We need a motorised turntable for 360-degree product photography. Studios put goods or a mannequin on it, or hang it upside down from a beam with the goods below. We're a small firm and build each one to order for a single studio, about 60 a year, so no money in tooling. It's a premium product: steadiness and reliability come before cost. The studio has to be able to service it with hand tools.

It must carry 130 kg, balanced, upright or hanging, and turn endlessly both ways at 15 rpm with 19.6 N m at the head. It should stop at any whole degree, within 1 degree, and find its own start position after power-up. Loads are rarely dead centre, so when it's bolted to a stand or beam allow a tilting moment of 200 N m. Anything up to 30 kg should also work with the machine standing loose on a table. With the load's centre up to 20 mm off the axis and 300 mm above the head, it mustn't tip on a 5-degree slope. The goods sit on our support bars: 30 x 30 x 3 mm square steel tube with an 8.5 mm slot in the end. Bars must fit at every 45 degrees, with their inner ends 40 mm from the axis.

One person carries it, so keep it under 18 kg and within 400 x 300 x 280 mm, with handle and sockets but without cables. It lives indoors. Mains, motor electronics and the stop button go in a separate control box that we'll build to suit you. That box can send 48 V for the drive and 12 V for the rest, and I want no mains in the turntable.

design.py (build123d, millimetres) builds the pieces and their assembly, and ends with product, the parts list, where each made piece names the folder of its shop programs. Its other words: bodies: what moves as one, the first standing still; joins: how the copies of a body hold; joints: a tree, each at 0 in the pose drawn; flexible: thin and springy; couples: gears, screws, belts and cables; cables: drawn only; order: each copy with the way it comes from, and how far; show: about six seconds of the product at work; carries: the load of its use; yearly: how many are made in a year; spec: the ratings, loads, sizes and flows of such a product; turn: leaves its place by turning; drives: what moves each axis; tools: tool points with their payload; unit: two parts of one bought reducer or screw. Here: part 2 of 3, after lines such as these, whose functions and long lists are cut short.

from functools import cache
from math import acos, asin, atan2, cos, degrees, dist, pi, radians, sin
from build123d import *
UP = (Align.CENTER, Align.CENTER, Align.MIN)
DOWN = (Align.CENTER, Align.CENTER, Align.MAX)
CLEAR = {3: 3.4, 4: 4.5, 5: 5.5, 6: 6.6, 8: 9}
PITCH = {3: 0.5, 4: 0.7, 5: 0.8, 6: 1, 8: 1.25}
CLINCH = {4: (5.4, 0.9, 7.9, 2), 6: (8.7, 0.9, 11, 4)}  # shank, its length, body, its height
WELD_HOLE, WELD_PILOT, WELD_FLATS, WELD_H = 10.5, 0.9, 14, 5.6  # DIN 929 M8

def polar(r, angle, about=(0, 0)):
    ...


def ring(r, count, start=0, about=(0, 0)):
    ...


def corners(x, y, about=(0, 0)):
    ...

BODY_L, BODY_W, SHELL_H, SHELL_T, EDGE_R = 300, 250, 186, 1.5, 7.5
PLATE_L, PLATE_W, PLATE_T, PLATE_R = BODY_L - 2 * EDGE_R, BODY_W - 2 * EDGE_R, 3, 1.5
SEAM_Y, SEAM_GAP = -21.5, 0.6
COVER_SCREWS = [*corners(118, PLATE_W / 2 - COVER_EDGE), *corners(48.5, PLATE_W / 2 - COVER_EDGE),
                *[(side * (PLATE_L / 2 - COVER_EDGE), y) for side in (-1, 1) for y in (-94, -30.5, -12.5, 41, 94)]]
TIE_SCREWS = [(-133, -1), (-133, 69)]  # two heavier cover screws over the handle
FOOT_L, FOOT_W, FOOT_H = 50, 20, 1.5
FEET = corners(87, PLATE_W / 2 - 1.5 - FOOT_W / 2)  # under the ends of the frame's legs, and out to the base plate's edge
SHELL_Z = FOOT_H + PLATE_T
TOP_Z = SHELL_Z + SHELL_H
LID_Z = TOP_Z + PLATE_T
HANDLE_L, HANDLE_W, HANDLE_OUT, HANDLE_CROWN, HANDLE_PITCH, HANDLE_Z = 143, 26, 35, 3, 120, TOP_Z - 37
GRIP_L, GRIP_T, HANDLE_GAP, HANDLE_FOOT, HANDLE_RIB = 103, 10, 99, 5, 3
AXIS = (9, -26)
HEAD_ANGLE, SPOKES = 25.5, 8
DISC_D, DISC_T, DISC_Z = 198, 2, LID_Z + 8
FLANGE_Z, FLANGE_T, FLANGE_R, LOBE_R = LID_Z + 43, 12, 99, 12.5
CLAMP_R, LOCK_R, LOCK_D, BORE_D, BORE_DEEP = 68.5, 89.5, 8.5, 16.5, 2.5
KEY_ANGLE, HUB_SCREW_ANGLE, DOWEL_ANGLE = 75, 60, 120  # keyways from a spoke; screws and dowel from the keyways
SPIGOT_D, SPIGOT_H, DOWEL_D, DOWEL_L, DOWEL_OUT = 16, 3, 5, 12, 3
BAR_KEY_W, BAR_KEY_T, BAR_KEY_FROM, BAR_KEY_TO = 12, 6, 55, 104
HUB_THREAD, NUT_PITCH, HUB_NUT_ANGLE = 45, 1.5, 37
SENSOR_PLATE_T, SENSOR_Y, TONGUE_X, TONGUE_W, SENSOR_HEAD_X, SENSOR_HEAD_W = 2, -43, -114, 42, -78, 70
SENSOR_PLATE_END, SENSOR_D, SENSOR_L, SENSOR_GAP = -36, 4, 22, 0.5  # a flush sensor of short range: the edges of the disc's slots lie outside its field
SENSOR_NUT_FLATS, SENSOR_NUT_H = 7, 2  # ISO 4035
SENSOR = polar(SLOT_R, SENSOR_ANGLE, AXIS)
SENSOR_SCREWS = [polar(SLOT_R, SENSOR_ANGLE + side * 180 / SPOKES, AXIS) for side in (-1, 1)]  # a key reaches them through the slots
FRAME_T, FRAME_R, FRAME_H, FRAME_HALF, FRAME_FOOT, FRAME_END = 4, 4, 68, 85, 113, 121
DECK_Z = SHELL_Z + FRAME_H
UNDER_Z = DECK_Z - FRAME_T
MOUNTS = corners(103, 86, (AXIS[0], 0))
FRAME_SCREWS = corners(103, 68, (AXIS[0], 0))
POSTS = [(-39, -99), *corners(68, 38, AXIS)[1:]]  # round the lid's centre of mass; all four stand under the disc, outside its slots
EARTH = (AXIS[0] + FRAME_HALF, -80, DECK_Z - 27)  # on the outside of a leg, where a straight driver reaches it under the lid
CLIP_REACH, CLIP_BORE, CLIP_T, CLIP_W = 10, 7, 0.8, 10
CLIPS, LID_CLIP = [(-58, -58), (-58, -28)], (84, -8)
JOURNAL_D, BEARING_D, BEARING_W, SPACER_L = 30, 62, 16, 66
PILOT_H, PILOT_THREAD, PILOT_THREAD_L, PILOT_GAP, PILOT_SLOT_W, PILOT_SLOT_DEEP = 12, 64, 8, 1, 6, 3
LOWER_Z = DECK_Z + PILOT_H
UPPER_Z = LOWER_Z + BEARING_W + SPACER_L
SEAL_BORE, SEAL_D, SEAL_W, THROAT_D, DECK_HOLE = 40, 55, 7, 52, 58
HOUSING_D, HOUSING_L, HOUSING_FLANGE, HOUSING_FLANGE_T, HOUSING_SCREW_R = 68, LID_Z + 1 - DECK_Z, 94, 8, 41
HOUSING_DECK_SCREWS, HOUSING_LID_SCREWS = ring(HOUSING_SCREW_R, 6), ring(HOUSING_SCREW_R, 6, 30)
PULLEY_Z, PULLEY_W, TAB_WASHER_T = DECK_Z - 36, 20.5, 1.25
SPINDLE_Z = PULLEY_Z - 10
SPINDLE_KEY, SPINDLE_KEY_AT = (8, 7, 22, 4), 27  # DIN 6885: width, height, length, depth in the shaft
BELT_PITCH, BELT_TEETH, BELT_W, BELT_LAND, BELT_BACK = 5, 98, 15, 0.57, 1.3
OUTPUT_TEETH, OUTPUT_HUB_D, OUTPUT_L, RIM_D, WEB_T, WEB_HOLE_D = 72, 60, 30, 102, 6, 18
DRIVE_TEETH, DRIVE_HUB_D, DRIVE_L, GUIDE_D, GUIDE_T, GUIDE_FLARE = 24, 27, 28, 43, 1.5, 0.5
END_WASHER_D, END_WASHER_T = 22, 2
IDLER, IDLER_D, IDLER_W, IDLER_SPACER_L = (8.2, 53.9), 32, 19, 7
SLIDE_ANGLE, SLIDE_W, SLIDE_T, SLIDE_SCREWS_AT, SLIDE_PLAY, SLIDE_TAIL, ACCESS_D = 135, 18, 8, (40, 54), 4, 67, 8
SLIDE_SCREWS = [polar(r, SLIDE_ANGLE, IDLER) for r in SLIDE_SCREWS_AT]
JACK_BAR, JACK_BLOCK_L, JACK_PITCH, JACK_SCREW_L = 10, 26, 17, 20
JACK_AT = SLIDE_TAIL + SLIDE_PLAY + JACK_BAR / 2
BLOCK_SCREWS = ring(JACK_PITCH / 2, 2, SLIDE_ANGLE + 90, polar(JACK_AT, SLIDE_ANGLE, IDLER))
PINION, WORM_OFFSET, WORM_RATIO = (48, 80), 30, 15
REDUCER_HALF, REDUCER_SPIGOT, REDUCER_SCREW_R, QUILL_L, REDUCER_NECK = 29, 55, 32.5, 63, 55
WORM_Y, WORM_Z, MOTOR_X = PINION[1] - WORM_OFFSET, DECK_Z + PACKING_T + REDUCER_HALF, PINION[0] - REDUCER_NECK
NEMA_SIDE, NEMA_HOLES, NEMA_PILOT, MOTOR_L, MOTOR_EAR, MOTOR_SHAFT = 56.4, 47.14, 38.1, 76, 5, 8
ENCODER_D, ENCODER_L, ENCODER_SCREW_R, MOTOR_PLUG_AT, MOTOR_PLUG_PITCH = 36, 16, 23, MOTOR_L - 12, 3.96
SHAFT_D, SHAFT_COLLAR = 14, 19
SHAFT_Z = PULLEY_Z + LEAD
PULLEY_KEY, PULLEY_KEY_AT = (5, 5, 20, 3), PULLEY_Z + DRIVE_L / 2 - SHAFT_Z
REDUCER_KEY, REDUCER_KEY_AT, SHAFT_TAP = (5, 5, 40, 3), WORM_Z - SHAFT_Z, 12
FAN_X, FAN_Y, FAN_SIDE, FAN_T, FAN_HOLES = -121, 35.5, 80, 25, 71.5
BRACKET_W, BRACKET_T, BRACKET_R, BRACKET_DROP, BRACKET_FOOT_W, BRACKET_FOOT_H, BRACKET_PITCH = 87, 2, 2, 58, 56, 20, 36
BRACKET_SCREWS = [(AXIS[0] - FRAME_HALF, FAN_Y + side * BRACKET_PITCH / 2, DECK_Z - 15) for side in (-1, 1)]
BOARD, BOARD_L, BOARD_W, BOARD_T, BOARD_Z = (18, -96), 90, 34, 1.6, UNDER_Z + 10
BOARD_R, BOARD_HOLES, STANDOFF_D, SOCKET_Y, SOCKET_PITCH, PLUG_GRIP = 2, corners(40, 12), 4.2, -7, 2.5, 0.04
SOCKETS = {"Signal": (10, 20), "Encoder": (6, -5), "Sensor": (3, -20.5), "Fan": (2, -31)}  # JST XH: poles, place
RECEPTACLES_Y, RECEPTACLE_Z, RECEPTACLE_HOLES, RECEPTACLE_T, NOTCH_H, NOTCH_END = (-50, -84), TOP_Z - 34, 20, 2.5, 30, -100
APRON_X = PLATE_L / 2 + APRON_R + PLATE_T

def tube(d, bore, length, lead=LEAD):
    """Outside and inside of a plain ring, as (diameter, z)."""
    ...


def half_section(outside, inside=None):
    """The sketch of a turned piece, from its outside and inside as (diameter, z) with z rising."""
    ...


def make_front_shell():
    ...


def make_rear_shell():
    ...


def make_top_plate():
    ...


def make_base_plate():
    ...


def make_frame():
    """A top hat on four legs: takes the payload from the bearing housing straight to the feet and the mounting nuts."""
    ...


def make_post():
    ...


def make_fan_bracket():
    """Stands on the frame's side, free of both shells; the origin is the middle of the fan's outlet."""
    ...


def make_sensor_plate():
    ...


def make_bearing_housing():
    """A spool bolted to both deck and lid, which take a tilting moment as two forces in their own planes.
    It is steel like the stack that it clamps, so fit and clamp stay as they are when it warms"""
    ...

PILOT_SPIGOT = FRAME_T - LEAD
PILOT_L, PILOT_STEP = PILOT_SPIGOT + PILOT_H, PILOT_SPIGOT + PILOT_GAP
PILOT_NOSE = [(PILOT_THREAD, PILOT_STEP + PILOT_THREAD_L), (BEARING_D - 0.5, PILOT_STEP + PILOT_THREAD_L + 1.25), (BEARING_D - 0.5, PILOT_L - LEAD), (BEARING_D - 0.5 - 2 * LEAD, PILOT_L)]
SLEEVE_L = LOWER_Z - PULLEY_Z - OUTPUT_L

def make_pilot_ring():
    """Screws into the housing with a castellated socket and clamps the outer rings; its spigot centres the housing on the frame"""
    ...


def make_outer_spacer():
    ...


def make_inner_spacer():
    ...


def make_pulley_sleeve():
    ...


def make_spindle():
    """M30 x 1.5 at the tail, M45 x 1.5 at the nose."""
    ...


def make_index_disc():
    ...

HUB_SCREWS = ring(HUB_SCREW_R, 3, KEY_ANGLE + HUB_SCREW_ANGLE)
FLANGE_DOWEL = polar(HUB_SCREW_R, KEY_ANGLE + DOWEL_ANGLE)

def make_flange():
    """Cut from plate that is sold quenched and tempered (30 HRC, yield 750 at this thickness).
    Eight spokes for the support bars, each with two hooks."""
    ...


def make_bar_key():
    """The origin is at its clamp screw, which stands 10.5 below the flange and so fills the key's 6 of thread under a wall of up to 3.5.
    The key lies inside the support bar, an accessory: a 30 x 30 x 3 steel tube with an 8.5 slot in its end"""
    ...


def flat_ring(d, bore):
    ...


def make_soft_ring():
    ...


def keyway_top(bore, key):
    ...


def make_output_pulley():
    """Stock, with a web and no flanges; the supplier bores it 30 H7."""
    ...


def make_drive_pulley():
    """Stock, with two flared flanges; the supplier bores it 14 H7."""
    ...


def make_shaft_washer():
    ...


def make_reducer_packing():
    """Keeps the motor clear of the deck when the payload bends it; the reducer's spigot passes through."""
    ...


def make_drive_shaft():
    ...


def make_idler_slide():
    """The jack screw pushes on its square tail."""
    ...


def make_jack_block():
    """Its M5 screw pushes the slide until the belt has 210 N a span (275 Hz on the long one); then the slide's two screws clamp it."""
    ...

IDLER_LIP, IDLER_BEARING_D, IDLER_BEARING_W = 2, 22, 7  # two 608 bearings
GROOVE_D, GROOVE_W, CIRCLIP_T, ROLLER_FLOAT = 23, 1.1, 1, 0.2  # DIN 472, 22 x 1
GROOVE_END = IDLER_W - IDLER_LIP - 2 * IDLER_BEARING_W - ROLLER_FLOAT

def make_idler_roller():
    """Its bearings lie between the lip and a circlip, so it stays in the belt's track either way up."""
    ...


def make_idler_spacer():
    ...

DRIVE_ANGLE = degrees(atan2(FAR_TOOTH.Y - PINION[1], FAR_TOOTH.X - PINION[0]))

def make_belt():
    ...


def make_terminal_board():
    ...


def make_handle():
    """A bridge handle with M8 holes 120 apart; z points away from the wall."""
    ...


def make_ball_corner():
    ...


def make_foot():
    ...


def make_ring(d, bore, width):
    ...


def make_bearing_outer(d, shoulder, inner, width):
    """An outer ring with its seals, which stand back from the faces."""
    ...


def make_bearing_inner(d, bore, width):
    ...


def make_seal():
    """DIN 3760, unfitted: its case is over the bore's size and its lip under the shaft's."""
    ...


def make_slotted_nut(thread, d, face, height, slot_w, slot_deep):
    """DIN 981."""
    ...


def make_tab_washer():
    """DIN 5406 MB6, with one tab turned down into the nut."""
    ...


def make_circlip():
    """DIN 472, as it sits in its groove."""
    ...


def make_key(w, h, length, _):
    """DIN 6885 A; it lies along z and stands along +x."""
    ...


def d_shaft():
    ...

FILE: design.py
def make_reducer_case():
    """The output axis is z; the worm lies along x, and the NEMA 23 flange faces -x."""
    worm = Plane.YZ.shift_origin((0, -WORM_OFFSET, 0))
    with BuildPart() as case:
        with BuildSketch():
            with Locations((0, 40)):
                RectangleRounded(80, 97, 6, align=(Align.CENTER, Align.MAX))
            with Locations((0, 40), (0, -57)):
                SlotOverall(40, 8, mode=Mode.SUBTRACT)
        extrude(amount=REDUCER_HALF - 1, both=True)
        with Locations(*[(x, y, 0) for x, y in corners(40, 48.5, (0, -8.5))]):
            Box(16, 30, 2 * REDUCER_HALF - 14, mode=Mode.SUBTRACT)
        Cylinder(37.5, 2 * REDUCER_HALF)
        Cylinder(REDUCER_SPIGOT / 2, QUILL_L - 0.2)
        with BuildSketch(worm.offset(42)):
            Circle(20)
        extrude(amount=-42 - REDUCER_NECK)
        with BuildSketch(worm.offset(-REDUCER_NECK)):
            RectangleRounded(NEMA_SIDE, NEMA_SIDE, 4)
            with GridLocations(NEMA_HOLES, NEMA_HOLES, 2, 2):
                Circle(4 / 2, mode=Mode.SUBTRACT)
        extrude(amount=8)
        Cylinder(26, 24, mode=Mode.SUBTRACT)
        Cylinder(12.55, QUILL_L, mode=Mode.SUBTRACT)
        for d, length in ((NEMA_PILOT + 0.05, 3), (16.1, REDUCER_NECK + 36)):
            with BuildSketch(worm.offset(-REDUCER_NECK)):
                Circle(d / 2)
            extrude(amount=length, mode=Mode.SUBTRACT)
        with Locations(*[(x, y, z) for x, y in ring(REDUCER_SCREW_R, 4) for z in (-REDUCER_HALF, REDUCER_HALF)]):
            Hole(6 / 2, 11)
    return case.part


def make_reducer_wheel():
    with BuildPart() as wheel:
        Cylinder(12.5, QUILL_L)
        Cylinder(WORM_OFFSET - 8.3, 16)
        with BuildSketch():
            Circle(SHAFT_D / 2)
            Rectangle(keyway_top(SHAFT_D, REDUCER_KEY), REDUCER_KEY[0], align=(Align.MIN, Align.CENTER))
        extrude(amount=QUILL_L, both=True, mode=Mode.SUBTRACT)
    return wheel.part


def make_reducer_worm():
    """Along z from the motor's face."""
    with BuildPart() as worm:
        with Locations((0, 0, 4)):
            Cylinder(8, REDUCER_NECK + 31.5, align=UP)
        extrude(d_shaft(), 23, mode=Mode.SUBTRACT)
    return worm.part


def make_motor_stator():
    """NEMA 23; the front face is z = 0, and the lead's socket points to +y."""
    with BuildPart() as stator:
        with BuildSketch():
            RectangleRounded(NEMA_SIDE, NEMA_SIDE, 4)
        extrude(amount=-MOTOR_L)
        with BuildSketch(Plane.XY.offset(-MOTOR_EAR)):
            with GridLocations(NEMA_HOLES + 10, NEMA_HOLES + 10, 2, 2):
                RectangleRounded(20, 20, 5)
        extrude(amount=-MOTOR_L, mode=Mode.SUBTRACT)
        Cylinder(NEMA_PILOT / 2, 1.6, align=UP)
        with GridLocations(NEMA_HOLES, NEMA_HOLES, 2, 2):
            Hole(5 / 2, MOTOR_EAR)
        with Locations((0, 0, -12)):
            Cylinder(17.7, MOTOR_L - 24, align=DOWN, mode=Mode.SUBTRACT)
        Cylinder(MOTOR_SHAFT / 2 + 0.05, 3 * MOTOR_L, mode=Mode.SUBTRACT)
        with Locations((0, 0, -MOTOR_L)), GridLocations(2 * ENCODER_SCREW_R, 0, 2, 1):
            Hole(3 / 2, 6)
        with Locations(Location((0, NEMA_SIDE / 2, -MOTOR_PLUG_AT), (-90, 0, 0))):
            Box(20, 11, 9, align=UP)
            with Locations((0, 0, 2)):
                add(make_plug(4, MOTOR_PLUG_PITCH, PLUG_GRIP), mode=Mode.SUBTRACT)
    return stator.part


def make_motor_rotor():
    with BuildPart() as rotor:
        with Locations((0, 0, 4)):
            Cylinder(MOTOR_SHAFT / 2, MOTOR_L + 15, align=DOWN)
        extrude(d_shaft(), 21)
        with Locations((0, 0, -12.3)):
            Cylinder(17.5, MOTOR_L - 24.6, align=DOWN)
    return rotor.part


def make_encoder():
    """A kit encoder on the motor's rear face, z = 0; its socket points to -y."""
    with BuildPart() as encoder:
        with BuildSketch():
            SlotCenterToCenter(2 * ENCODER_SCREW_R, 10)
            with GridLocations(2 * ENCODER_SCREW_R, 0, 2, 1):
                Circle(CLEAR[3] / 2, mode=Mode.SUBTRACT)
        extrude(amount=-3)
        with BuildSketch():
            Circle(ENCODER_D / 2)
            Rectangle(22, ENCODER_D / 2 + 6, align=(Align.CENTER, Align.MAX))
        extrude(amount=-ENCODER_L)
        Cylinder(14, ENCODER_L - 2, align=DOWN, mode=Mode.SUBTRACT)
        with Locations(Location((0, -ENCODER_D / 2 - 1, -ENCODER_L / 2), (90, 0, 0))):
            add(make_plug(SOCKETS["Encoder"][0], grip=PLUG_GRIP), mode=Mode.SUBTRACT)
    return encoder.part


def make_code_wheel():
    with BuildPart() as wheel:
        extrude(flat_ring(14, MOTOR_SHAFT), -8)
        extrude(flat_ring(27, MOTOR_SHAFT), -1)
    return wheel.part


def make_fan():
    """Its outlet face is z = 0."""
    with BuildPart() as fan:
        with BuildSketch():
            RectangleRounded(FAN_SIDE, FAN_SIDE, 4)
            Circle(FAN_SIDE / 2 - 2, mode=Mode.SUBTRACT)
            Circle(16)
            with GridLocations(FAN_HOLES, FAN_HOLES, 2, 2):
                Circle(4.3 / 2, mode=Mode.SUBTRACT)
        extrude(amount=-FAN_T)
        with PolarLocations(27, 4, 45):
            Box(24, 3, 2.5, align=DOWN)
        with Locations((0, 0, -FAN_T / 2 - 1)), PolarLocations(24, 7):
            Box(22, 20, 1.2, rotation=(45, 0, 0))
    return fan.part


def make_home_sensor():
    """M4 x 0.5, shielded by its sleeve and threaded all along; its face is z = 0."""
    with BuildPart() as sensor:
        Cylinder(SENSOR_D / 2, SENSOR_L, align=DOWN)
    return sensor.part


def make_receptacle(poles):
    """IEC 61076-2-106 M16 with a square flange; the panel's face is z = 0."""
    with BuildPart() as socket:
        with BuildSketch():
            RectangleRounded(RECEPTACLE_HOLES + 6, RECEPTACLE_HOLES + 6, 3)
            with GridLocations(RECEPTACLE_HOLES, RECEPTACLE_HOLES, 2, 2):
                Circle(3.2 / 2, mode=Mode.SUBTRACT)
        extrude(amount=RECEPTACLE_T)
        Cylinder(8, 12, align=UP)
        Cylinder(8, 14, align=DOWN)
        with BuildSketch(Plane.XY.offset(12)):
            Circle(6.8)
            with Locations((0, 6.8)):
                Rectangle(2, 2.4, mode=Mode.SUBTRACT)
            with Locations(*(ring(4, poles, 270) if poles < 9 else ring(4.5, 9, 270) + ring(1.8, poles - 9, 90))):
                Circle(0.6, mode=Mode.SUBTRACT)
        extrude(amount=-8, mode=Mode.SUBTRACT)
    return socket.part


@cache
def make_plug(poles, pitch=SOCKET_PITCH, grip=0):
    """A crimp housing with two polarising ribs; its socket's pocket is the same shape, narrower by the grip."""
    with BuildPart() as plug:
        length = (poles - 1) * pitch + 3.2
        Box(length, 1.6 * pitch - grip, 3 * pitch, align=UP)
        with Locations((0, -0.8 * pitch)), GridLocations(length - 2, 0, 2, 1):
            Box(0.8, 1, 3 * pitch, align=UP)
    return plug.part


def make_socket(poles):
    with BuildPart() as socket:
        Box((poles - 1) * SOCKET_PITCH + 4.9, 5.8, 7, align=UP)
        with Locations((0, 0, 2)):
            add(make_plug(poles, grip=PLUG_GRIP), mode=Mode.SUBTRACT)
    return socket.part


def make_cable_clip():
    with BuildPart() as clip:
        with BuildSketch(Plane.XZ):
            with Locations((-4.5, 0)):
                Rectangle(CLIP_REACH + 4.5, 2 * CLIP_T, align=(Align.MIN, Align.MIN))
            with Locations((CLIP_REACH, CLIP_BORE / 2 + CLIP_T + 0.1)):
                Circle(CLIP_BORE / 2 + CLIP_T)
                Circle(CLIP_BORE / 2, mode=Mode.SUBTRACT)
        extrude(amount=CLIP_W / 2, both=True)
        Hole(4.3 / 2, 2 * CLIP_T)
    return clip.part


def make_ring_terminal():
    with BuildPart() as lug:
        with BuildSketch():
            Circle(4)
            Rectangle(10, 4, align=(Align.MIN, Align.CENTER))
            Circle(4.3 / 2, mode=Mode.SUBTRACT)
        extrude(amount=0.8)
        with BuildSketch(Plane.YZ.offset(7)):
            with Locations((0, 2.2)):
                Circle(2.1)
        extrude(amount=8)
    return lug.part


# ---------------------------------------------------------------- standard fasteners

HEX_KEY = {3: 2, 4: 2.5, 5: 3, 6: 4, 8: 5}
CAP_KEY = {3: 2.5, 4: 3, 5: 4, 6: 5, 8: 6}
CAP_HEAD = {3: 5.5, 4: 7, 5: 8.5, 6: 10, 8: 13}
BUTTON_HEAD = {3: 5.7, 4: 7.6, 6: 10.5, 8: 14}


def hexagon(across_flats, z=0):
    with BuildSketch(Plane.XY.offset(z)) as section:
        RegularPolygon(across_flats / 2, 6, major_radius=False)
    return section.sketch


def shank(d, length):
    return [(0.8 * d, -length), (d, 0.1 * d - length)]


@cache
def make_cap_screw(d, length):
    with BuildPart() as screw:
        head = CAP_HEAD[d]
        revolve(half_section(shank(d, length) + [(d, 0), (head, 0), (head, 0.9 * d), (0.9 * head, d)]), Axis.Z)
        extrude(hexagon(CAP_KEY[d], d), -0.55 * d, mode=Mode.SUBTRACT)
    return screw.part


@cache
def make_button_screw(d, length):
    with BuildPart() as screw:
        r, h = BUTTON_HEAD[d] / 2, 0.55 * d
        with BuildSketch(Plane.XZ):
            with BuildLine():
                Polyline((0.5 * r, h), (0, h), (0, -length), *[(a / 2, z) for a, z in shank(d, length)], (d / 2, 0), (r, 0), (r, 0.15 * h))
                RadiusArc((r, 0.15 * h), (0.5 * r, h), -r)
            make_face()
        revolve(axis=Axis.Z)
        extrude(hexagon(HEX_KEY[d], h), -0.6 * h, mode=Mode.SUBTRACT)
    return screw.part


def make_countersunk_screw(d, length):
    with BuildPart() as screw:
        revolve(half_section(shank(d, length) + [(d, -0.62 * d), (2.24 * d, 0)]), Axis.Z)
        extrude(hexagon(HEX_KEY[d]), -0.45 * d, mode=Mode.SUBTRACT)
    return screw.part


def make_set_screw(d, length):
    with BuildPart() as screw:
        revolve(half_section(shank(d, length) + [(d, -0.1 * d), (0.8 * d, 0)]), Axis.Z)
        extrude(hexagon(d / 2), -0.6 * d, mode=Mode.SUBTRACT)
    return screw.part


def make_hex_bolt(d, length, across_flats, height):
    with BuildPart() as bolt:
        revolve(half_section(shank(d, length) + [(d, 0), (across_flats, 0), (1.2 * across_flats, 0.8), (1.2 * across_flats, height - 0.8), (across_flats - 0.2, height)]), Axis.Z)
        extrude(hexagon(across_flats, -length), length + height, mode=Mode.INTERSECT)
    return bolt.part


def make_fan_screw():
    with BuildPart() as screw:
        revolve(half_section([(1.1, -13), (5.5, -8.6), (5.5, 0), (10.4, 0), (10.4, 2.6), (7, 4.5)]), Axis.Z)
        with Locations((0, 0, 4.5)), PolarLocations(0, 2, angular_range=180):
            Box(5, 1.2, 2.4, align=DOWN, mode=Mode.SUBTRACT)
    return screw.part


def make_nut(d, across_flats, height):
    with BuildPart() as nut:
        extrude(hexagon(across_flats), height)
        Hole(d / 2)
    return nut.part


@cache
def make_clinch_nut(d):
    with BuildPart() as nut:
        neck, deep, body, high = CLINCH[d]
        revolve(half_section([(neck, -deep), (neck, 0), (body, 0), (body, high)], [(d, -deep), (d, high)]), Axis.Z)
    return nut.part


def make_weld_nut():
    """DIN 929 M8 as welded, with its three projections melted down."""
    with BuildPart() as nut:
        extrude(hexagon(WELD_FLATS), WELD_H)
        Cylinder(WELD_HOLE / 2 - 0.1, WELD_PILOT, align=DOWN)
        Hole(8 / 2)
    return nut.part


def make_pin(d, length):
    with BuildPart() as pin:
        revolve(half_section(tube(d, 0, length)[0]), Axis.Z)
    return pin.part


# ---------------------------------------------------------------- places

FLIP = Rot(180, 0, 0)
HEAD = Pos(*AXIS) * Rot(0, 0, HEAD_ANGLE)
KEYED = HEAD * Rot(0, 0, KEY_ANGLE)
DRIVE = Pos(*PINION) * Rot(0, 0, DRIVE_ANGLE)
SLIDE = Pos(*IDLER) * Rot(0, 0, SLIDE_ANGLE)
JACK = SLIDE * Pos(0, 0, UNDER_Z - JACK_BAR / 2) * Rot(0, 90, 0)
STUD = Plane(EARTH, (0, 0, 1), (1, 0, 0)).location
CLIP_PLACES = [*[Pos(x, y, DECK_Z) for x, y in CLIPS], Pos(*LID_CLIP, TOP_Z) * FLIP]
MOTOR = Plane((MOTOR_X, WORM_Y, WORM_Z), (0, 1, 0), (1, 0, 0)).location
ENCODER = MOTOR * Pos(0, 0, -MOTOR_L) * Rot(0, 0, 180)
FAN = Plane((FAN_X, FAN_Y, WORM_Z), (0, 1, 0), (1, 0, 0)).location
HANDLE = Plane((-BODY_L / 2, 0, HANDLE_Z), (0, 1, 0), (-1, 0, 0)).location
PANEL = [Plane((APRON_X, y, RECEPTACLE_Z), (0, 1, 0), (1, 0, 0)).location for y in RECEPTACLES_Y]
SOCKET = {name: Pos(BOARD[0] + x, BOARD[1] + SOCKET_Y, BOARD_Z + BOARD_T) for name, (_, x) in SOCKETS.items()}
BALLS = [(x, y, z) for x, y in corners(PLATE_L / 2, PLATE_W / 2) for z in (SHELL_Z + EDGE_R, TOP_Z - EDGE_R)]
SEAT_Z = FLANGE_Z + FLANGE_T - BORE_DEEP
SLIDE_Z = UNDER_Z - SLIDE_T
IDLER_BEARINGS_Z = [SLIDE_Z - IDLER_SPACER_L - k * IDLER_BEARING_W for k in (1, 2)]
ROLLER_Z = SLIDE_Z - IDLER_SPACER_L + IDLER_LIP - IDLER_W
SENSOR_Z = DISC_Z - SENSOR_GAP


def ball_place(x, y, z):
    """Turns a ball corner so that it points out of the box."""
    turn = degrees(atan2(y / PLATE_W, x / PLATE_L))
    return Pos(x, y, z) * (Rot(0, 0, turn - 45) if z > DECK_Z else Rot(0, 0, turn + 45) * FLIP)


if __name__ == "__main__":
    ball, foot, post, bar_key, clip = make_ball_corner(), make_foot(), make_post(), make_bar_key(), make_cable_clip()
    cover_screw, post_bolt, fan_screw, weld_nut = make_countersunk_screw(4, 8), make_hex_bolt(8, 20, 13, 5.3), make_fan_screw(), make_weld_nut()
    bearing_outer, bearing_inner = make_bearing_outer(BEARING_D, 51, 42.2, BEARING_W), make_bearing_inner(42, JOURNAL_D, BEARING_W)
    idler_outer, idler_inner = make_bearing_outer(IDLER_BEARING_D, 18.5, 12.7, IDLER_BEARING_W), make_bearing_inner(12.5, 8, IDLER_BEARING_W)
    shaft_washer, sensor_nut = make_shaft_washer(), make_nut(SENSOR_D, SENSOR_NUT_FLATS, SENSOR_NUT_H)
    post_washer, slide_washer, standoff = make_ring(16, 8.4, 1.6), make_ring(12, 6.4, 1.6), make_ring(STANDOFF_D, 3, BOARD_Z - UNDER_Z)
    assembly = Compound(children=[
        Pos(0, 0, SHELL_Z) * make_frame(),  # Frame-1
        Pos(0, 0, FOOT_H) * make_base_plate(),  # Base plate-1
        Pos(0, 0, TOP_Z) * make_top_plate(),  # Top plate-1
        Pos(0, 0, SHELL_Z) * make_front_shell(),  # Front shell-1
        Pos(0, 0, SHELL_Z) * make_rear_shell(),  # Rear shell-1
        *[ball_place(*at) * ball for at in BALLS],  # Ball corner
        *[Pos(x, y, TOP_Z - SHELL_T) * FLIP * make_clinch_nut(4) for x, y in COVER_SCREWS],  # Cover nut
        *[Pos(x, y, SHELL_Z + SHELL_T) * make_clinch_nut(4) for x, y in COVER_SCREWS],  # Cover nut
        *[Pos(x, y, LID_Z) * cover_screw for x, y in COVER_SCREWS],  # Cover screw
        *[Pos(x, y, FOOT_H) * FLIP * cover_screw for x, y in COVER_SCREWS + FRAME_SCREWS],  # Cover screw
        *[Pos(x, y, TOP_Z - SHELL_T) * FLIP * make_clinch_nut(6) for x, y in TIE_SCREWS],  # Tie nut
        *[Pos(x, y, LID_Z) * make_button_screw(6, 10) for x, y in TIE_SCREWS],  # Tie screw
        *[Pos(x, y, SHELL_Z + FRAME_T) * Rot(0, 0, 30) * weld_nut for x, y in MOUNTS],  # Mounting nut
        *[Pos(x, y) * foot for x, y in FEET],  # Foot
        HANDLE * make_handle(),  # Handle-1
        *[HANDLE * Pos(side * HANDLE_PITCH / 2, 0, -SHELL_T) * FLIP * weld_nut for side in (-1, 1)],  # Handle nut
        *[HANDLE * Pos(side * HANDLE_PITCH / 2, 0, HANDLE_FOOT) * make_button_screw(8, 12) for side in (-1, 1)],  # Handle screw
        *[Pos(x, y, DECK_Z) * post for x, y in POSTS],  # Post
        *[Pos(x, y, UNDER_Z) * FLIP * make_cap_screw(8, 20) for x, y in POSTS],  # Post screw
        *[Pos(x, y, LID_Z) * post_washer for x, y in POSTS],  # Post washer
        *[Pos(x, y, LID_Z + 1.6) * Rot(0, 0, -30) * post_bolt for x, y in POSTS],  # Post bolt
        Pos(*AXIS, DECK_Z) * make_bearing_housing(),  # Bearing housing-1
        *[Pos(*AXIS) * Pos(x, y, UNDER_Z) * FLIP * make_cap_screw(6, 12) for x, y in HOUSING_DECK_SCREWS],  # Housing screw
        *[Pos(*AXIS) * Pos(x, y, LID_Z) * make_cap_screw(6, 12) for x, y in HOUSING_LID_SCREWS],  # Housing screw
        Pos(*AXIS, DECK_Z - PILOT_SPIGOT) * make_pilot_ring(),  # Pilot ring-1
        *[Pos(*AXIS, z) * bearing_outer for z in (LOWER_Z, UPPER_Z)],  # Spindle bearing outer
        *[Pos(*AXIS, z) * bearing_inner for z in (LOWER_Z, UPPER_Z)],  # Spindle bearing inner
        Pos(*AXIS, LOWER_Z + BEARING_W) * make_outer_spacer(),  # Outer spacer-1
        Pos(*AXIS, LOWER_Z + BEARING_W) * make_inner_spacer(),  # Inner spacer-1
        Pos(*AXIS, DECK_Z + HOUSING_L - SEAL_W) * make_seal(),  # Shaft seal-1
        KEYED * Pos(0, 0, SPINDLE_Z) * make_spindle(),  # Spindle-1
        KEYED * Pos(JOURNAL_D / 2 - SPINDLE_KEY[3], 0, SPINDLE_Z + SPINDLE_KEY_AT) * make_key(*SPINDLE_KEY),  # Spindle key-1
        Pos(*AXIS, LOWER_Z - SLEEVE_L) * make_pulley_sleeve(),  # Pulley sleeve-1
        KEYED * Pos(0, 0, PULLEY_Z) * make_output_pulley(),  # Output pulley-1
        KEYED * Pos(0, 0, PULLEY_Z - TAB_WASHER_T) * make_tab_washer(),  # Tab washer-1
        KEYED * Pos(0, 0, PULLEY_Z - TAB_WASHER_T) * FLIP * make_slotted_nut(JOURNAL_D, 45, 38, 7, 5, 2),  # Spindle nut-1
        HEAD * Pos(0, 0, DISC_Z) * make_index_disc(),  # Index disc-1
        Pos(*AXIS, DISC_Z + DISC_T) * Rot(0, 0, HUB_NUT_ANGLE) * make_slotted_nut(HUB_THREAD, 65, 56, 10, 6, 2.5),  # Hub nut-1
        HEAD * Pos(*FLANGE_DOWEL, FLANGE_Z + DOWEL_OUT - DOWEL_L) * make_pin(DOWEL_D, DOWEL_L),  # Dowel-1
        HEAD * Pos(0, 0, FLANGE_Z) * make_flange(),  # Flange-1
        *[HEAD * Pos(x, y, SEAT_Z) * make_button_screw(8, 25) for x, y in HUB_SCREWS],  # Hub screw
        *[HEAD * place * Pos(0, 0, FLANGE_Z - BAR_KEY_T) * bar_key for place in PolarLocations(CLAMP_R, SPOKES)],  # Bar key
        *[HEAD * Pos(x, y, SEAT_Z) * make_button_screw(8, 20) for x, y in ring(CLAMP_R, SPOKES)],  # Clamp screw
        HEAD * Pos(0, 0, FLANGE_Z + FLANGE_T) * make_soft_ring(),  # Soft ring-1
        Pos(*PINION, DECK_Z) * make_reducer_packing(),  # Reducer packing-1
        Pos(*PINION, WORM_Z) * make_reducer_case(),  # Reducer case-1
        DRIVE * Pos(0, 0, WORM_Z) * make_reducer_wheel(),  # Reducer wheel-1
        MOTOR * make_reducer_worm(),  # Reducer worm-1
        *[Pos(x, y, UNDER_Z) * FLIP * make_cap_screw(6, 14) for x, y in ring(REDUCER_SCREW_R, 4, 0, PINION)],  # Reducer screw
        MOTOR * make_motor_stator(),  # Motor stator-1
        MOTOR * make_motor_rotor(),  # Motor rotor-1
        *[MOTOR * Pos(x, y, -MOTOR_EAR) * FLIP * make_cap_screw(4, 12) for x, y in corners(NEMA_HOLES / 2, NEMA_HOLES / 2)],  # Motor screw
        MOTOR * Location((0, NEMA_SIDE / 2 + 2, -MOTOR_PLUG_AT), (-90, 0, 0)) * make_plug(4, MOTOR_PLUG_PITCH),  # Motor plug-1
        ENCODER * make_encoder(),  # Encoder-1
        ENCODER * Pos(0, 0, -2) * make_code_wheel(),  # Code wheel-1
        *[ENCODER * Pos(side * ENCODER_SCREW_R, 0, -3) * FLIP * make_cap_screw(3, 8) for side in (-1, 1)],  # Encoder screw
        DRIVE * Pos(0, 0, SHAFT_Z) * make_drive_shaft(),  # Drive shaft-1
        DRIVE * Pos(SHAFT_D / 2 - REDUCER_KEY[3], 0, SHAFT_Z + REDUCER_KEY_AT) * make_key(*REDUCER_KEY),  # Reducer key-1
        DRIVE * Pos(SHAFT_D / 2 - PULLEY_KEY[3], 0, SHAFT_Z + PULLEY_KEY_AT) * make_key(*PULLEY_KEY),  # Pulley key-1
        DRIVE * Pos(0, 0, PULLEY_Z) * make_drive_pulley(),  # Drive pulley-1
        *[DRIVE * Pos(0, 0, z) * shaft_washer for z in (WORM_Z + QUILL_L / 2, PULLEY_Z - END_WASHER_T)],  # Shaft washer
        DRIVE * Pos(0, 0, WORM_Z + QUILL_L / 2 + END_WASHER_T) * make_cap_screw(5, 12),  # Shaft screw-1
        DRIVE * Pos(0, 0, PULLEY_Z - END_WASHER_T) * FLIP * make_cap_screw(5, 12),  # Shaft screw-2
        Pos(0, 0, PULLEY_Z + (PULLEY_W - BELT_W) / 2) * make_belt(),  # Belt-1
        SLIDE * Pos(0, 0, SLIDE_Z) * make_idler_slide(),  # Idler slide-1

        SLIDE * Pos(0, 0, SLIDE_Z - IDLER_SPACER_L) * make_idler_spacer(),  # Idler spacer-1
        SLIDE * Pos(0, 0, ROLLER_Z) * make_idler_roller(),  # Idler roller-1
        *[SLIDE * Pos(0, 0, z) * idler_outer for z in IDLER_BEARINGS_Z],  # Idler bearing outer
        *[SLIDE * Pos(0, 0, z) * idler_inner for z in IDLER_BEARINGS_Z],  # Idler bearing inner
        SLIDE * Pos(0, 0, ROLLER_Z + GROOVE_END - CIRCLIP_T) * make_circlip(),  # Idler circlip-1
        SLIDE * Pos(0, 0, IDLER_BEARINGS_Z[1]) * FLIP * make_cap_screw(8, 30),  # Idler axle-1
        *[Pos(x, y, SLIDE_Z) * FLIP * slide_washer for x, y in SLIDE_SCREWS],  # Slide washer
        *[Pos(x, y, SLIDE_Z - 1.6) * FLIP * make_cap_screw(6, 18) for x, y in SLIDE_SCREWS],  # Slide screw
        *[Pos(x, y, DECK_Z) * make_clinch_nut(6) for x, y in SLIDE_SCREWS],  # Slide nut
        SLIDE * Pos(JACK_AT, 0, UNDER_Z - JACK_BAR / 2) * make_jack_block(),  # Jack block-1
        *[Pos(x, y, UNDER_Z - JACK_BAR) * FLIP * make_cap_screw(4, 16) for x, y in BLOCK_SCREWS],  # Block screw
        JACK * Pos(0, 0, SLIDE_TAIL + JACK_SCREW_L) * make_set_screw(5, JACK_SCREW_L),  # Jack screw-1
        Pos(0, SENSOR_Y, LID_Z) * make_sensor_plate(),  # Sensor plate-1
        *[Pos(x, y, LID_Z + SENSOR_PLATE_T) * make_button_screw(3, 5) for x, y in SENSOR_SCREWS],  # Sensor screw
        Pos(*SENSOR, SENSOR_Z) * make_home_sensor(),  # Home sensor-1
        *[Pos(*SENSOR, z) * sensor_nut for z in (LID_Z + SENSOR_PLATE_T, LID_Z - SENSOR_NUT_H)],  # Sensor nut
        Pos(FAN_X, FAN_Y, WORM_Z) * make_fan_bracket(),  # Fan bracket-1
        *[Pos(x - BRACKET_T, y, z) * Rot(0, -90, 0) * make_cap_screw(4, 8) for x, y, z in BRACKET_SCREWS],  # Bracket screw
        FAN * make_fan(),  # Fan-1
        *[FAN * Pos(x, y, BRACKET_T) * fan_screw for x, y in corners(FAN_HOLES / 2, FAN_HOLES / 2)],  # Fan screw
        Pos(*BOARD, BOARD_Z) * make_terminal_board(),  # Terminal board-1
        *[Pos(*BOARD) * Pos(x, y, UNDER_Z) * standoff for x, y in BOARD_HOLES],  # Standoff
        *[Pos(*BOARD) * Pos(x, y, BOARD_Z + BOARD_T) * make_cap_screw(3, 6) for x, y in BOARD_HOLES],  # Board screw
        SOCKET["Signal"] * make_socket(SOCKETS["Signal"][0]),  # Signal socket-1
        SOCKET["Encoder"] * make_socket(SOCKETS["Encoder"][0]),  # Encoder socket-1
        SOCKET["Sensor"] * make_socket(SOCKETS["Sensor"][0]),  # Sensor socket-1
        SOCKET["Fan"] * make_socket(SOCKETS["Fan"][0]),  # Fan socket-1
        SOCKET["Signal"] * Pos(0, 0, 2) * make_plug(SOCKETS["Signal"][0]),  # Signal plug-1
        SOCKET["Encoder"] * Pos(0, 0, 2) * make_plug(SOCKETS["Encoder"][0]),  # Encoder plug-1
        ENCODER * Location((0, -ENCODER_D / 2 - 1, -ENCODER_L / 2), (90, 0, 0)) * make_plug(SOCKETS["Encoder"][0]),  # Encoder plug-2
        SOCKET["Sensor"] * Pos(0, 0, 2) * make_plug(SOCKETS["Sensor"][0]),  # Sensor plug-1
        SOCKET["Fan"] * Pos(0, 0, 2) * make_plug(SOCKETS["Fan"][0]),  # Fan plug-1
        PANEL[0] * make_receptacle(5),  # Motor receptacle-1
        PANEL[1] * make_receptacle(12),  # Signal receptacle-1
        *[place * Pos(x, y, RECEPTACLE_T) * make_cap_screw(3, 6) for place in PANEL for x, y in corners(RECEPTACLE_HOLES / 2, RECEPTACLE_HOLES / 2)],  # Receptacle screw
        *[place * clip for place in CLIP_PLACES],  # Cable clip
        *[place * Pos(0, 0, 2 * CLIP_T) * make_button_screw(4, 6) for place in CLIP_PLACES],  # Clip screw
        STUD * Pos(0, 0, -FRAME_T) * make_pin(4, 10),  # Earth stud-1
        STUD * make_ring_terminal(),  # Earth lug-1
        STUD * Pos(0, 0, 0.8) * make_ring(8, 4.3, 0.5),  # Earth washer-1
        STUD * Pos(0, 0, 1.3) * make_nut(4, 7, 3.2),  # Earth nut-1
    ])

# ---------------------------------------------------------------- product

def copies(name, count, first=1):
    return [f"{name}-{k}" for k in range(first, first + count)]


def made(name, material, finish, **more):
    return {name: {"folder": name.lower().replace(" ", "_"), "material": material, "finish": finish, **more}}


def thread(male, d, start, end, pitch=None):
    return {"male": male, "d": d, "pitch": pitch or PITCH[d], "from": list(start), "to": list(end)}


def put(names, way=None, travel=30, **more):
    step = {"put": [names] if isinstance(names, str) else names, **more}
    return step if way is None else {**step, "from": way, "travel": travel}


def lead(d, finish, *points):
    return {"d": d, "finish": finish, "through": [["frame", list(at), list(way)] for at, way in points]}


def plug_top(name, aside=0):
    return BOARD[0] + SOCKETS[name][1] + aside, BOARD[1] + SOCKET_Y, BOARD_Z + BOARD_T + 9.5


def through_clips(first, last, z, aside=0):
    return [((x + CLIP_REACH + aside, y + end * CLIP_W / 2, z), REAR) for (x, y), end in ((first, -1), (last, 1))]


def fan_wire(finish, side):
    """One of the fan's two wires, which run one above the other."""
    up = 0.75 * side
    return lead(1.4, finish, (plug_top("Fan", side * SOCKET_PITCH / 2), ABOVE), ((-23, -93, 98 + 2 * up), (-0.7, 0.7, -0.1)), ((-41, -82, 81 + 2 * up), (-0.7, 0.5, -0.4)),
                *through_clips(*CLIPS, DECK_Z + CLIP_EYE + up, -2), ((-64, -14, 77 + up), (-1, -0.2, 0)), ((-118, -24, 79 + up), LEFT), ((FAN_X - FAN_T / 2, FAN_Y - FAN_SIDE / 2, 79 + up), REAR))


def shell_of(y):
    return "Front shell-1" if y < SEAM_Y else "Rear shell-1"


def cover_places(shell):
    return [k for k, (_, y) in enumerate(COVER_SCREWS, 1) if shell_of(y) == shell]


def shell_steps(shell):
    """Corners and handle nut are welded, the cover nuts are pressed, and then the shell is coated with its threads plugged."""
    balls = [put(f"Ball corner-{k}", [x / PLATE_L, y / PLATE_W, 0.5 if z > DECK_Z else -0.5], 15) for k, (x, y, z) in enumerate(BALLS, 1) if shell_of(y) == shell]
    return [put(shell), *balls, put("Handle nut-1" if shell == "Front shell-1" else "Handle nut-2", RIGHT, 10),
            put([f"Cover nut-{k}" for k in cover_places(shell)], BELOW, 10), put([f"Cover nut-{k + COVERS}" for k in cover_places(shell)], ABOVE, 10)]


ABOVE, BELOW, RIGHT, LEFT, REAR = [0, 0, 1], [0, 0, -1], [1, 0, 0], [-1, 0, 0], [0, 1, 0]
COVERS, CLIP_EYE, TAILWARD = len(COVER_SCREWS), CLIP_BORE / 2 + CLIP_T + 0.1, [*polar(1, SLIDE_ANGLE), 0]
BLACK, DARK, ZINC, ALLOY = "black paint", "blackened steel", "zinc steel", "aluminium"
STEEL, SHEET, BAR = "mild steel S235", "steel DC01", "aluminium 6061-T6"
REDUCER = "worm reducer NMRV030 15:1, 18 N m, NEMA 23 input, 14 mm hollow output, grease-filled"
STEPPER = "stepper motor NEMA 23 57x76, 2.0 N m, 4.2 A, 48 V, double shaft"
KIT_ENCODER = "incremental kit encoder 1000 lines, 5 V 0.3 W, line driver"
ANGULAR = "angular-contact ball bearing 7206 B 2RS 30x62x16, for paired mounting"
WELD_NUT = {"bought": "hexagon weld nut DIN 929 M8, unplated", "material": STEEL, "threads": [thread(False, 8, (0, 0, WELD_H), (0, 0, -WELD_PILOT))]}
THREAD_LOCKED = {"Spindle-1": [*copies("Hub screw", 3), "Hub nut-1"], "Drive shaft-1": copies("Shaft screw", 2), "Idler slide-1": ["Idler axle-1"],
                 "Reducer case-1": copies("Reducer screw", 4) + copies("Motor screw", 4), "Bearing housing-1": [*copies("Housing screw", 12), "Pilot ring-1"]}
PAYLOAD_N, TILT_LIMIT = 1275, 200  # N, N m
RECEPTACLE_BACK, ENCODER_X = APRON_X - 14, MOTOR_X - MOTOR_L - ENCODER_L / 2

product = {
    "name": "Rotary photography robot",
    "yearly": 60,
    "pieces": {
        **made("Frame", STEEL, ZINC), **made("Base plate", "aluminium 5052-H32", ALLOY), **made("Top plate", STEEL, BLACK),
        **made("Front shell", SHEET, BLACK), **made("Rear shell", SHEET, BLACK), **made("Post", BAR, ALLOY),
        **made("Bearing housing", "steel C45", DARK, threads=[thread(False, PILOT_THREAD, (0, 0, 0), (0, 0, PILOT_THREAD_L), NUT_PITCH)]),
        **made("Pilot ring", "steel C45", DARK, threads=[thread(True, PILOT_THREAD, (0, 0, PILOT_STEP), (0, 0, PILOT_NOSE[1][1]), NUT_PITCH)]),
        **made("Outer spacer", "steel C45", "steel"), **made("Inner spacer", "steel C45", "steel"), **made("Pulley sleeve", "steel C45", DARK),
        **made("Spindle", "steel C45", DARK), **made("Index disc", STEEL, BLACK),
        **made("Flange", "alloy steel 42CrMo4", DARK), **made("Bar key", STEEL, DARK), **made("Soft ring", "foam", "black foam"),
        **made("Drive shaft", "steel C45", DARK), **made("Shaft washer", STEEL, ZINC), **made("Jack block", STEEL, ZINC),
        **made("Idler slide", STEEL, ZINC), **made("Idler spacer", "steel C45", DARK), **made("Idler roller", BAR, ALLOY),
        **made("Reducer packing", SHEET, ZINC), **made("Sensor plate", STEEL, BLACK), **made("Fan bracket", SHEET, ZINC), **made("Terminal board", "FR4", "green"),
        "Ball corner": {"bought": "weld-in ball corner R7.5 x 1.5", "material": SHEET, "finish": BLACK},
        "Handle": {"bought": "bridge handle 120 mm, M8", "material": "PA6-GF30", "finish": "#2b2c2e plastic"},
        "Foot": {"bought": "self-adhesive rubber pad 50 x 20 x 1.5, 70 Shore A", "material": "rubber CR", "finish": "black rubber"},
        "Mounting nut": {**WELD_NUT, "finish": ZINC}, "Handle nut": {**WELD_NUT, "finish": BLACK},  # coated with what they are welded to
        "Cover nut": {"bought": "CLINCH M4"}, "Tie nut": {"bought": "CLINCH M6"}, "Slide nut": {"bought": "CLINCH M6"},
        "Cover screw": {"bought": "ISO10642 M4x8", "finish": DARK}, "Tie screw": {"bought": "ISO7380 M6x10", "finish": DARK}, "Handle screw": {"bought": "ISO7380 M8x12", "finish": DARK},
        "Post screw": {"bought": "ISO4762 M8x20"}, "Post washer": {"bought": "ISO7089 M8"}, "Post bolt": {"bought": "ISO4017 M8x20"},
        "Housing screw": {"bought": "ISO4762 M6x12"}, "Reducer screw": {"bought": "ISO4762 M6x14"},
        "Hub screw": {"bought": "ISO7380 M8x25", "finish": DARK}, "Clamp screw": {"bought": "ISO7380 M8x20", "finish": DARK}, "Dowel": {"bought": "ISO2338 5x12"},
        "Spindle bearing outer": {"bought": ANGULAR, "material": "steel", "finish": "steel", "grams": 125},
        "Spindle bearing inner": {"bought": ANGULAR, "material": "steel", "finish": "steel", "grams": 75},
        "Shaft seal": {"bought": "radial shaft seal 40x55x7 NBR", "material": "rubber NBR", "finish": "black rubber", "grams": 12},
        "Spindle key": {"bought": "parallel key DIN 6885 A 8x7x22", "material": "steel", "finish": "steel"},
        "Reducer key": {"bought": "parallel key DIN 6885 A 5x5x40", "material": "steel", "finish": "steel"},
        "Pulley key": {"bought": "parallel key DIN 6885 A 5x5x20", "material": "steel", "finish": "steel"},
        "Tab washer": {"bought": "tab washer DIN 5406 MB6", "material": "steel", "finish": "steel"},
        "Spindle nut": {"bought": "slotted nut DIN 981 KM6, M30x1.5", "material": "steel", "finish": "steel", "threads": [thread(False, JOURNAL_D, (0, 0, 1), (0, 0, 6), NUT_PITCH)]},
        "Hub nut": {"bought": "slotted nut DIN 981 KM9, M45x1.5", "material": "steel", "finish": "steel", "threads": [thread(False, HUB_THREAD, (0, 0, 1), (0, 0, 9), NUT_PITCH)]},
        "Reducer case": {"bought": REDUCER, "material": "aluminium", "finish": "#3f6fa8 paint", "grams": 760, "threads": [
            *[thread(False, 6, (x, y, -REDUCER_HALF), (x, y, 11 - REDUCER_HALF)) for x, y in ring(REDUCER_SCREW_R, 4)],
            *[thread(False, 4, (-REDUCER_NECK, y, z), (8 - REDUCER_NECK, y, z)) for y, z in corners(NEMA_HOLES / 2, NEMA_HOLES / 2, (-WORM_OFFSET, 0))]]},
        "Reducer wheel": {"bought": REDUCER, "material": "bronze", "finish": "bronze", "grams": 310},
        "Reducer worm": {"bought": REDUCER, "material": "steel", "finish": "steel", "grams": 130},
        "Motor stator": {"bought": STEPPER, "finish": "black paint", "grams": 740, "threads": [
            thread(False, 3, (side * ENCODER_SCREW_R, 0, -MOTOR_L), (side * ENCODER_SCREW_R, 0, 6 - MOTOR_L)) for side in (-1, 1)]},
        "Motor rotor": {"bought": STEPPER, "material": "steel", "finish": "steel", "grams": 360},
        "Encoder": {"bought": KIT_ENCODER, "finish": "black plastic", "grams": 18}, "Code wheel": {"bought": KIT_ENCODER, "finish": ALLOY, "grams": 4},
        "Motor screw": {"bought": "ISO4762 M4x12"}, "Encoder screw": {"bought": "ISO4762 M3x8"}, "Shaft screw": {"bought": "ISO4762 M5x12"},
        "Output pulley": {"bought": "timing pulley 72-5MGT-15, finish-bored 30 H7 with an 8 keyway", "material": "aluminium", "finish": ALLOY},
        "Drive pulley": {"bought": "flanged timing pulley 24-5MGT-15, finish-bored 14 H7 with a 5 keyway", "material": "steel", "finish": DARK},
        "Belt": {"bought": "timing belt 490-5MGT-15", "material": "rubber CR", "finish": "black rubber", "grams": 30},
        "Idler bearing outer": {"bought": "BEARING 608"}, "Idler bearing inner": {"bought": "BEARING 608"}, "Idler axle": {"bought": "ISO4762 M8x30"},
        "Idler circlip": {"bought": "circlip for bores DIN 472 22x1", "material": "spring steel", "finish": DARK, "flexible": True},
        "Slide washer": {"bought": "ISO7089 M6"}, "Slide screw": {"bought": "ISO4762 M6x18"},
        "Jack screw": {"bought": "ISO4026 M5x20"}, "Block screw": {"bought": "ISO4762 M4x16"},
        "Home sensor": {"bought": "inductive proximity sensor M4x0.5 x 22, flush (shielded), 1 mm, NPN, 12 V 0.1 W", "finish": "steel", "grams": 2, "threads": [thread(True, SENSOR_D, (0, 0, 0), (0, 0, -SENSOR_L), 0.5)]},
        "Sensor nut": {"bought": "ISO4035 M4x0.5"}, "Sensor screw": {"bought": "ISO7380 M3x5", "finish": DARK},
        "Fan": {"bought": "axial fan 80x80x25, 12 V 1.8 W", "material": "PBT-GF30", "finish": "black plastic", "grams": 75},
        "Fan screw": {"bought": "TAPPING 5.5x13"}, "Bracket screw": {"bought": "ISO4762 M4x8"},
        "Standoff": {"bought": "STANDOFF M3x10"}, "Board screw": {"bought": "ISO4762 M3x6"}, "Receptacle screw": {"bought": "ISO4762 M3x6"},
        **{f"{name} socket": {"bought": f"board header JST B{poles}B-XH-A, 3 A", "material": "PA6", "finish": "white plastic", "grams": 0.2 * poles} for name, (poles, _) in SOCKETS.items()},
        **{f"{name} plug": {"bought": f"crimp plug JST XHP-{poles}, 3 A", "material": "PA6", "finish": "white plastic", "grams": 0.15 * poles} for name, (poles, _) in SOCKETS.items()},
        "Motor plug": {"bought": "crimp plug JST VHR-4N, 10 A", "material": "PA6", "finish": "white plastic", "grams": 2},
        "Motor receptacle": {"bought": "panel receptacle M16, 5 poles, 6 A, square flange", "finish": "nickel", "grams": 22},
        "Signal receptacle": {"bought": "panel receptacle M16, 12 poles, 3 A, square flange", "finish": "nickel", "grams": 22},
        "Cable clip": {"bought": "cable P-clip 7 mm", "material": "PA6", "finish": "black plastic"}, "Clip screw": {"bought": "ISO7380 M4x6"},
        "Earth stud": {"bought": "STUD M4x10"}, "Earth nut": {"bought": "ISO4032 M4"},
        "Earth washer": {"bought": "serrated lock washer DIN 6798 A 4.3", "material": "steel", "finish": ZINC},
        "Earth lug": {"bought": "ring terminal M4, 0.5 to 1.5 mm2", "material": "copper", "finish": "tin"},
    },
    "bodies": {
        "frame": ["Frame-1"],
        "head": ["Spindle-1", *copies("Spindle bearing inner", 2), "Inner spacer-1", "Pulley sleeve-1", "Spindle key-1", "Output pulley-1", "Tab washer-1", "Spindle nut-1",
                 "Index disc-1", "Hub nut-1", "Dowel-1", "Flange-1", *copies("Hub screw", 3), *copies("Bar key", SPOKES), *copies("Clamp screw", SPOKES), "Soft ring-1"],
        "pinion": ["Drive shaft-1", "Reducer wheel-1", "Reducer key-1", "Pulley key-1", "Drive pulley-1", *copies("Shaft washer", 2), *copies("Shaft screw", 2)],
        "rotor": ["Motor rotor-1", "Reducer worm-1", "Code wheel-1"],
        "idler": ["Idler roller-1", *copies("Idler bearing outer", 2), "Idler circlip-1"],
    },
    "joins": [
        *[[f"Ball corner-{k}", shell_of(y), "weld"] for k, (_, y, _) in enumerate(BALLS, 1)],  # TIG, dressed flush
        *[[f"Cover nut-{k}", shell_of(y), "press"] for k, (_, y) in enumerate(2 * COVER_SCREWS, 1)],
        ["Handle nut-1", "Front shell-1", "weld"], ["Handle nut-2", "Rear shell-1", "weld"],  # projection welds
        *[[name, "Frame-1", "weld"] for name in copies("Mounting nut", 4)],  # projection welds
        *[[name, "Frame-1", "press"] for name in (*copies("Slide nut", 2), *copies("Standoff", 4), "Earth stud-1")],
        *[[name, "Rear shell-1", "press"] for name in copies("Tie nut", 2)],
        *[[name, "Spindle-1", "press"] for name in (*copies("Spindle bearing inner", 2), "Dowel-1")],
        *[[name, "Bearing housing-1", "press"] for name in copies("Spindle bearing outer", 2)],
        *[[name, "Idler roller-1", "press"] for name in copies("Idler bearing outer", 2)], ["Idler circlip-1", "Idler roller-1", "snap"],
        ["Shaft seal-1", "Bearing housing-1", "press"], ["Soft ring-1", "Flange-1", "glue"], *[[name, "Base plate-1", "glue"] for name in copies("Foot", 4)],
        ["Code wheel-1", "Motor rotor-1", "press"],
        *[[name, host, "glue"] for host, names in THREAD_LOCKED.items() for name in names],  # medium-strength thread locker
        *[[f"{name} socket-1", "Terminal board-1", "solder"] for name in SOCKETS],
        *[[f"{name} plug-1", f"{name} socket-1", "press"] for name in SOCKETS],
        ["Motor plug-1", "Motor stator-1", "press"], ["Encoder plug-2", "Encoder-1", "press"],
    ],
    "joints": [
        {"name": "turn", "type": "hinge", "on": "frame", "moves": "head", "at": [*AXIS, UPPER_Z], "axis": ABOVE},
        {"name": "pinion", "type": "hinge", "on": "frame", "moves": "pinion", "at": [*PINION, WORM_Z], "axis": ABOVE},
        {"name": "rotor", "type": "hinge", "on": "frame", "moves": "rotor", "at": [MOTOR_X, WORM_Y, WORM_Z], "axis": RIGHT},
        {"name": "idler", "type": "hinge", "on": "frame", "moves": "idler", "at": [*IDLER, IDLER_BEARINGS_Z[0]], "axis": ABOVE},
    ],
    "couples": [
        {"follows": "pinion", "drive": "turn", "ratio": OUTPUT_TEETH / DRIVE_TEETH, "between": ["Drive pulley-1", "Output pulley-1"], "belt": "Belt-1"},
        {"follows": "idler", "drive": "turn", "between": ["Idler roller-1", "Output pulley-1"], "belt": "Belt-1", "crossed": True},
        {"follows": "rotor", "drive": "pinion", "ratio": WORM_RATIO, "between": ["Reducer worm-1", "Reducer wheel-1"], "unit": True},
    ],
    # 45 to 1, at an efficiency of 0.53 from rest (worm 0.55, belt 0.97) and 0.73 running; seal and bearings drag 0.5 N m. At the driver's limit of 3 A the motor gives
    # 1.43 N m from rest and 0.93 at 675 rpm. The rated torque asks 0.84 to start and 0.61 to run, and the peak 1.27 from rest.
    # A jam while running puts 16.3 N m at most on the 18 N m reducer, until the driver trips.
    "drives": [{"joint": "turn", "by": ["Motor stator-1", "Motor rotor-1"], "rated": 19.6, "peak": 30, "speed": 90, "brake": False}],
    # The full payload, mannequins and people are carried with the robot bolted by its four mounting nuts to a beam, a workstation or a floor stand that reaches 400 from the axis.
    # The tilting moment is then 200 N m at most: 130 kg at 157 from the axis, or 80 kg at 255. That puts up to 205 MPa on the flange's spoke roots (330 if one bar takes it all) and 160 on the frame.
    # Loose on its feet, which reach 90 in front of the axis, it takes 30 kg with its centre within 20 of the axis and 300 of the flange; it then tips at 11 degrees.
    "tools": [{"on": "Flange-1", "at": [*AXIS, FLANGE_Z + FLANGE_T], "payload_kg": 130}],
    "carries": [{"on": ["Flange-1"], "newtons": PAYLOAD_N}],
    # Both rails come from the control unit, a box of its own (115 or 230 V, 300 W), whose latching stop button drops the relay that feeds the motor driver.
    # 48 V, 3 A rms a phase: closed-loop stepper driver, which trips when the head is blocked > motor receptacle (6 A) > shielded 4 x 0.75 mm2 lead > motor plug (10 A). There is no brake.
    # Earth: motor receptacle > 0.75 mm2 wire > stud in the frame > cover screws in bare countersinks and threads > plates and shells.
    # 12 V, 0.3 A: signal receptacle > 10-core lead > terminal board J1 > 0.5 A fuse > fan (J4, 0.15 A), home sensor (J3, 10 mA) and regulator.
    # 5 V, 60 mA: the board's regulator > encoder (J2). The encoder's A and B pairs and the home signal go back through J1 to the control unit's inputs.
    "cables": [
        lead(6, "grey rubber", ((RECEPTACLE_BACK, RECEPTACLES_Y[0], RECEPTACLE_Z), LEFT),
             *through_clips(LID_CLIP, LID_CLIP, TOP_Z - CLIP_EYE), ((93, 18, 183), (-0.2, 1, -0.2)), ((58, WORM_Y, 177), LEFT), ((-40, WORM_Y, 175), LEFT),
             ((MOTOR_X - MOTOR_PLUG_AT, WORM_Y, WORM_Z + NEMA_SIDE / 2 + 14), BELOW)),
        lead(2.3, "#8fb52a plastic", ((RECEPTACLE_BACK, RECEPTACLES_Y[0] - 5, RECEPTACLE_Z - 3), LEFT), ((118, -68, 122), (-0.3, -0.1, -1)), ((EARTH[0] + 2.2, EARTH[1], EARTH[2] + 15), BELOW)),
        lead(5, "grey rubber", ((RECEPTACLE_BACK, RECEPTACLES_Y[1], RECEPTACLE_Z), LEFT), ((80, -98, 149), (-1, -0.1, -0.3)), (plug_top("Signal"), BELOW)),
        lead(4, "black rubber", (plug_top("Encoder"), ABOVE), ((-8, -88, 115), (-1, 0.5, 0)), ((-36, -81, 89), (-0.6, 0.3, -0.6)), *through_clips(*CLIPS, DECK_Z + CLIP_EYE, 1.3),
             ((-59, -3, 94), (-0.6, 0.2, 0.8)), ((-84, 6, 128), (-0.4, 0.4, 1)), ((ENCODER_X, 29, 152), REAR), ((ENCODER_X, WORM_Y, WORM_Z + ENCODER_D / 2 + 8.5), BELOW)),
        lead(3, "black rubber", ((*SENSOR, SENSOR_Z - SENSOR_L), BELOW), ((-36, -72, 137), (0.6, -0.7, -0.4)), (plug_top("Sensor"), BELOW)),
        fan_wire("red plastic", -1), fan_wire("black plastic", 1),
    ],
    "order": [
        put("Frame-1"), put(copies("Mounting nut", 4), ABOVE, 10), put(copies("Slide nut", 2), ABOVE, 10), put(copies("Standoff", 4), BELOW, 15), put("Earth stud-1", LEFT, 15),
        {"group": "spindle unit", "steps": [  # built standing on the spindle's nose, so that the spindle guides every ring in; the pilot ring shuts it
            # The housing is warmed to 80 C, which opens its seats by 0.04, and each bearing is pushed by a sleeve that bears on both its rings.
            put("Bearing housing-1"), put("Shaft seal-1", ABOVE, 15), put("Spindle-1", ABOVE, 180),
            put(["Spindle bearing outer-2", "Spindle bearing inner-2"], BELOW, 160), put("Inner spacer-1", BELOW, 145), put("Outer spacer-1", BELOW, 145),
            put(["Spindle bearing outer-1", "Spindle bearing inner-1"], BELOW, 80), put("Pilot ring-1", BELOW, 65), put("Dowel-1", ABOVE, 15)]},
        put("@spindle unit", ABOVE, 60), put(copies("Housing screw", 6), BELOW, 20),
        {"group": "drive shaft", "steps": [put("Drive shaft-1"), put("Reducer key-1", [*polar(1, DRIVE_ANGLE), 0], 10)]},
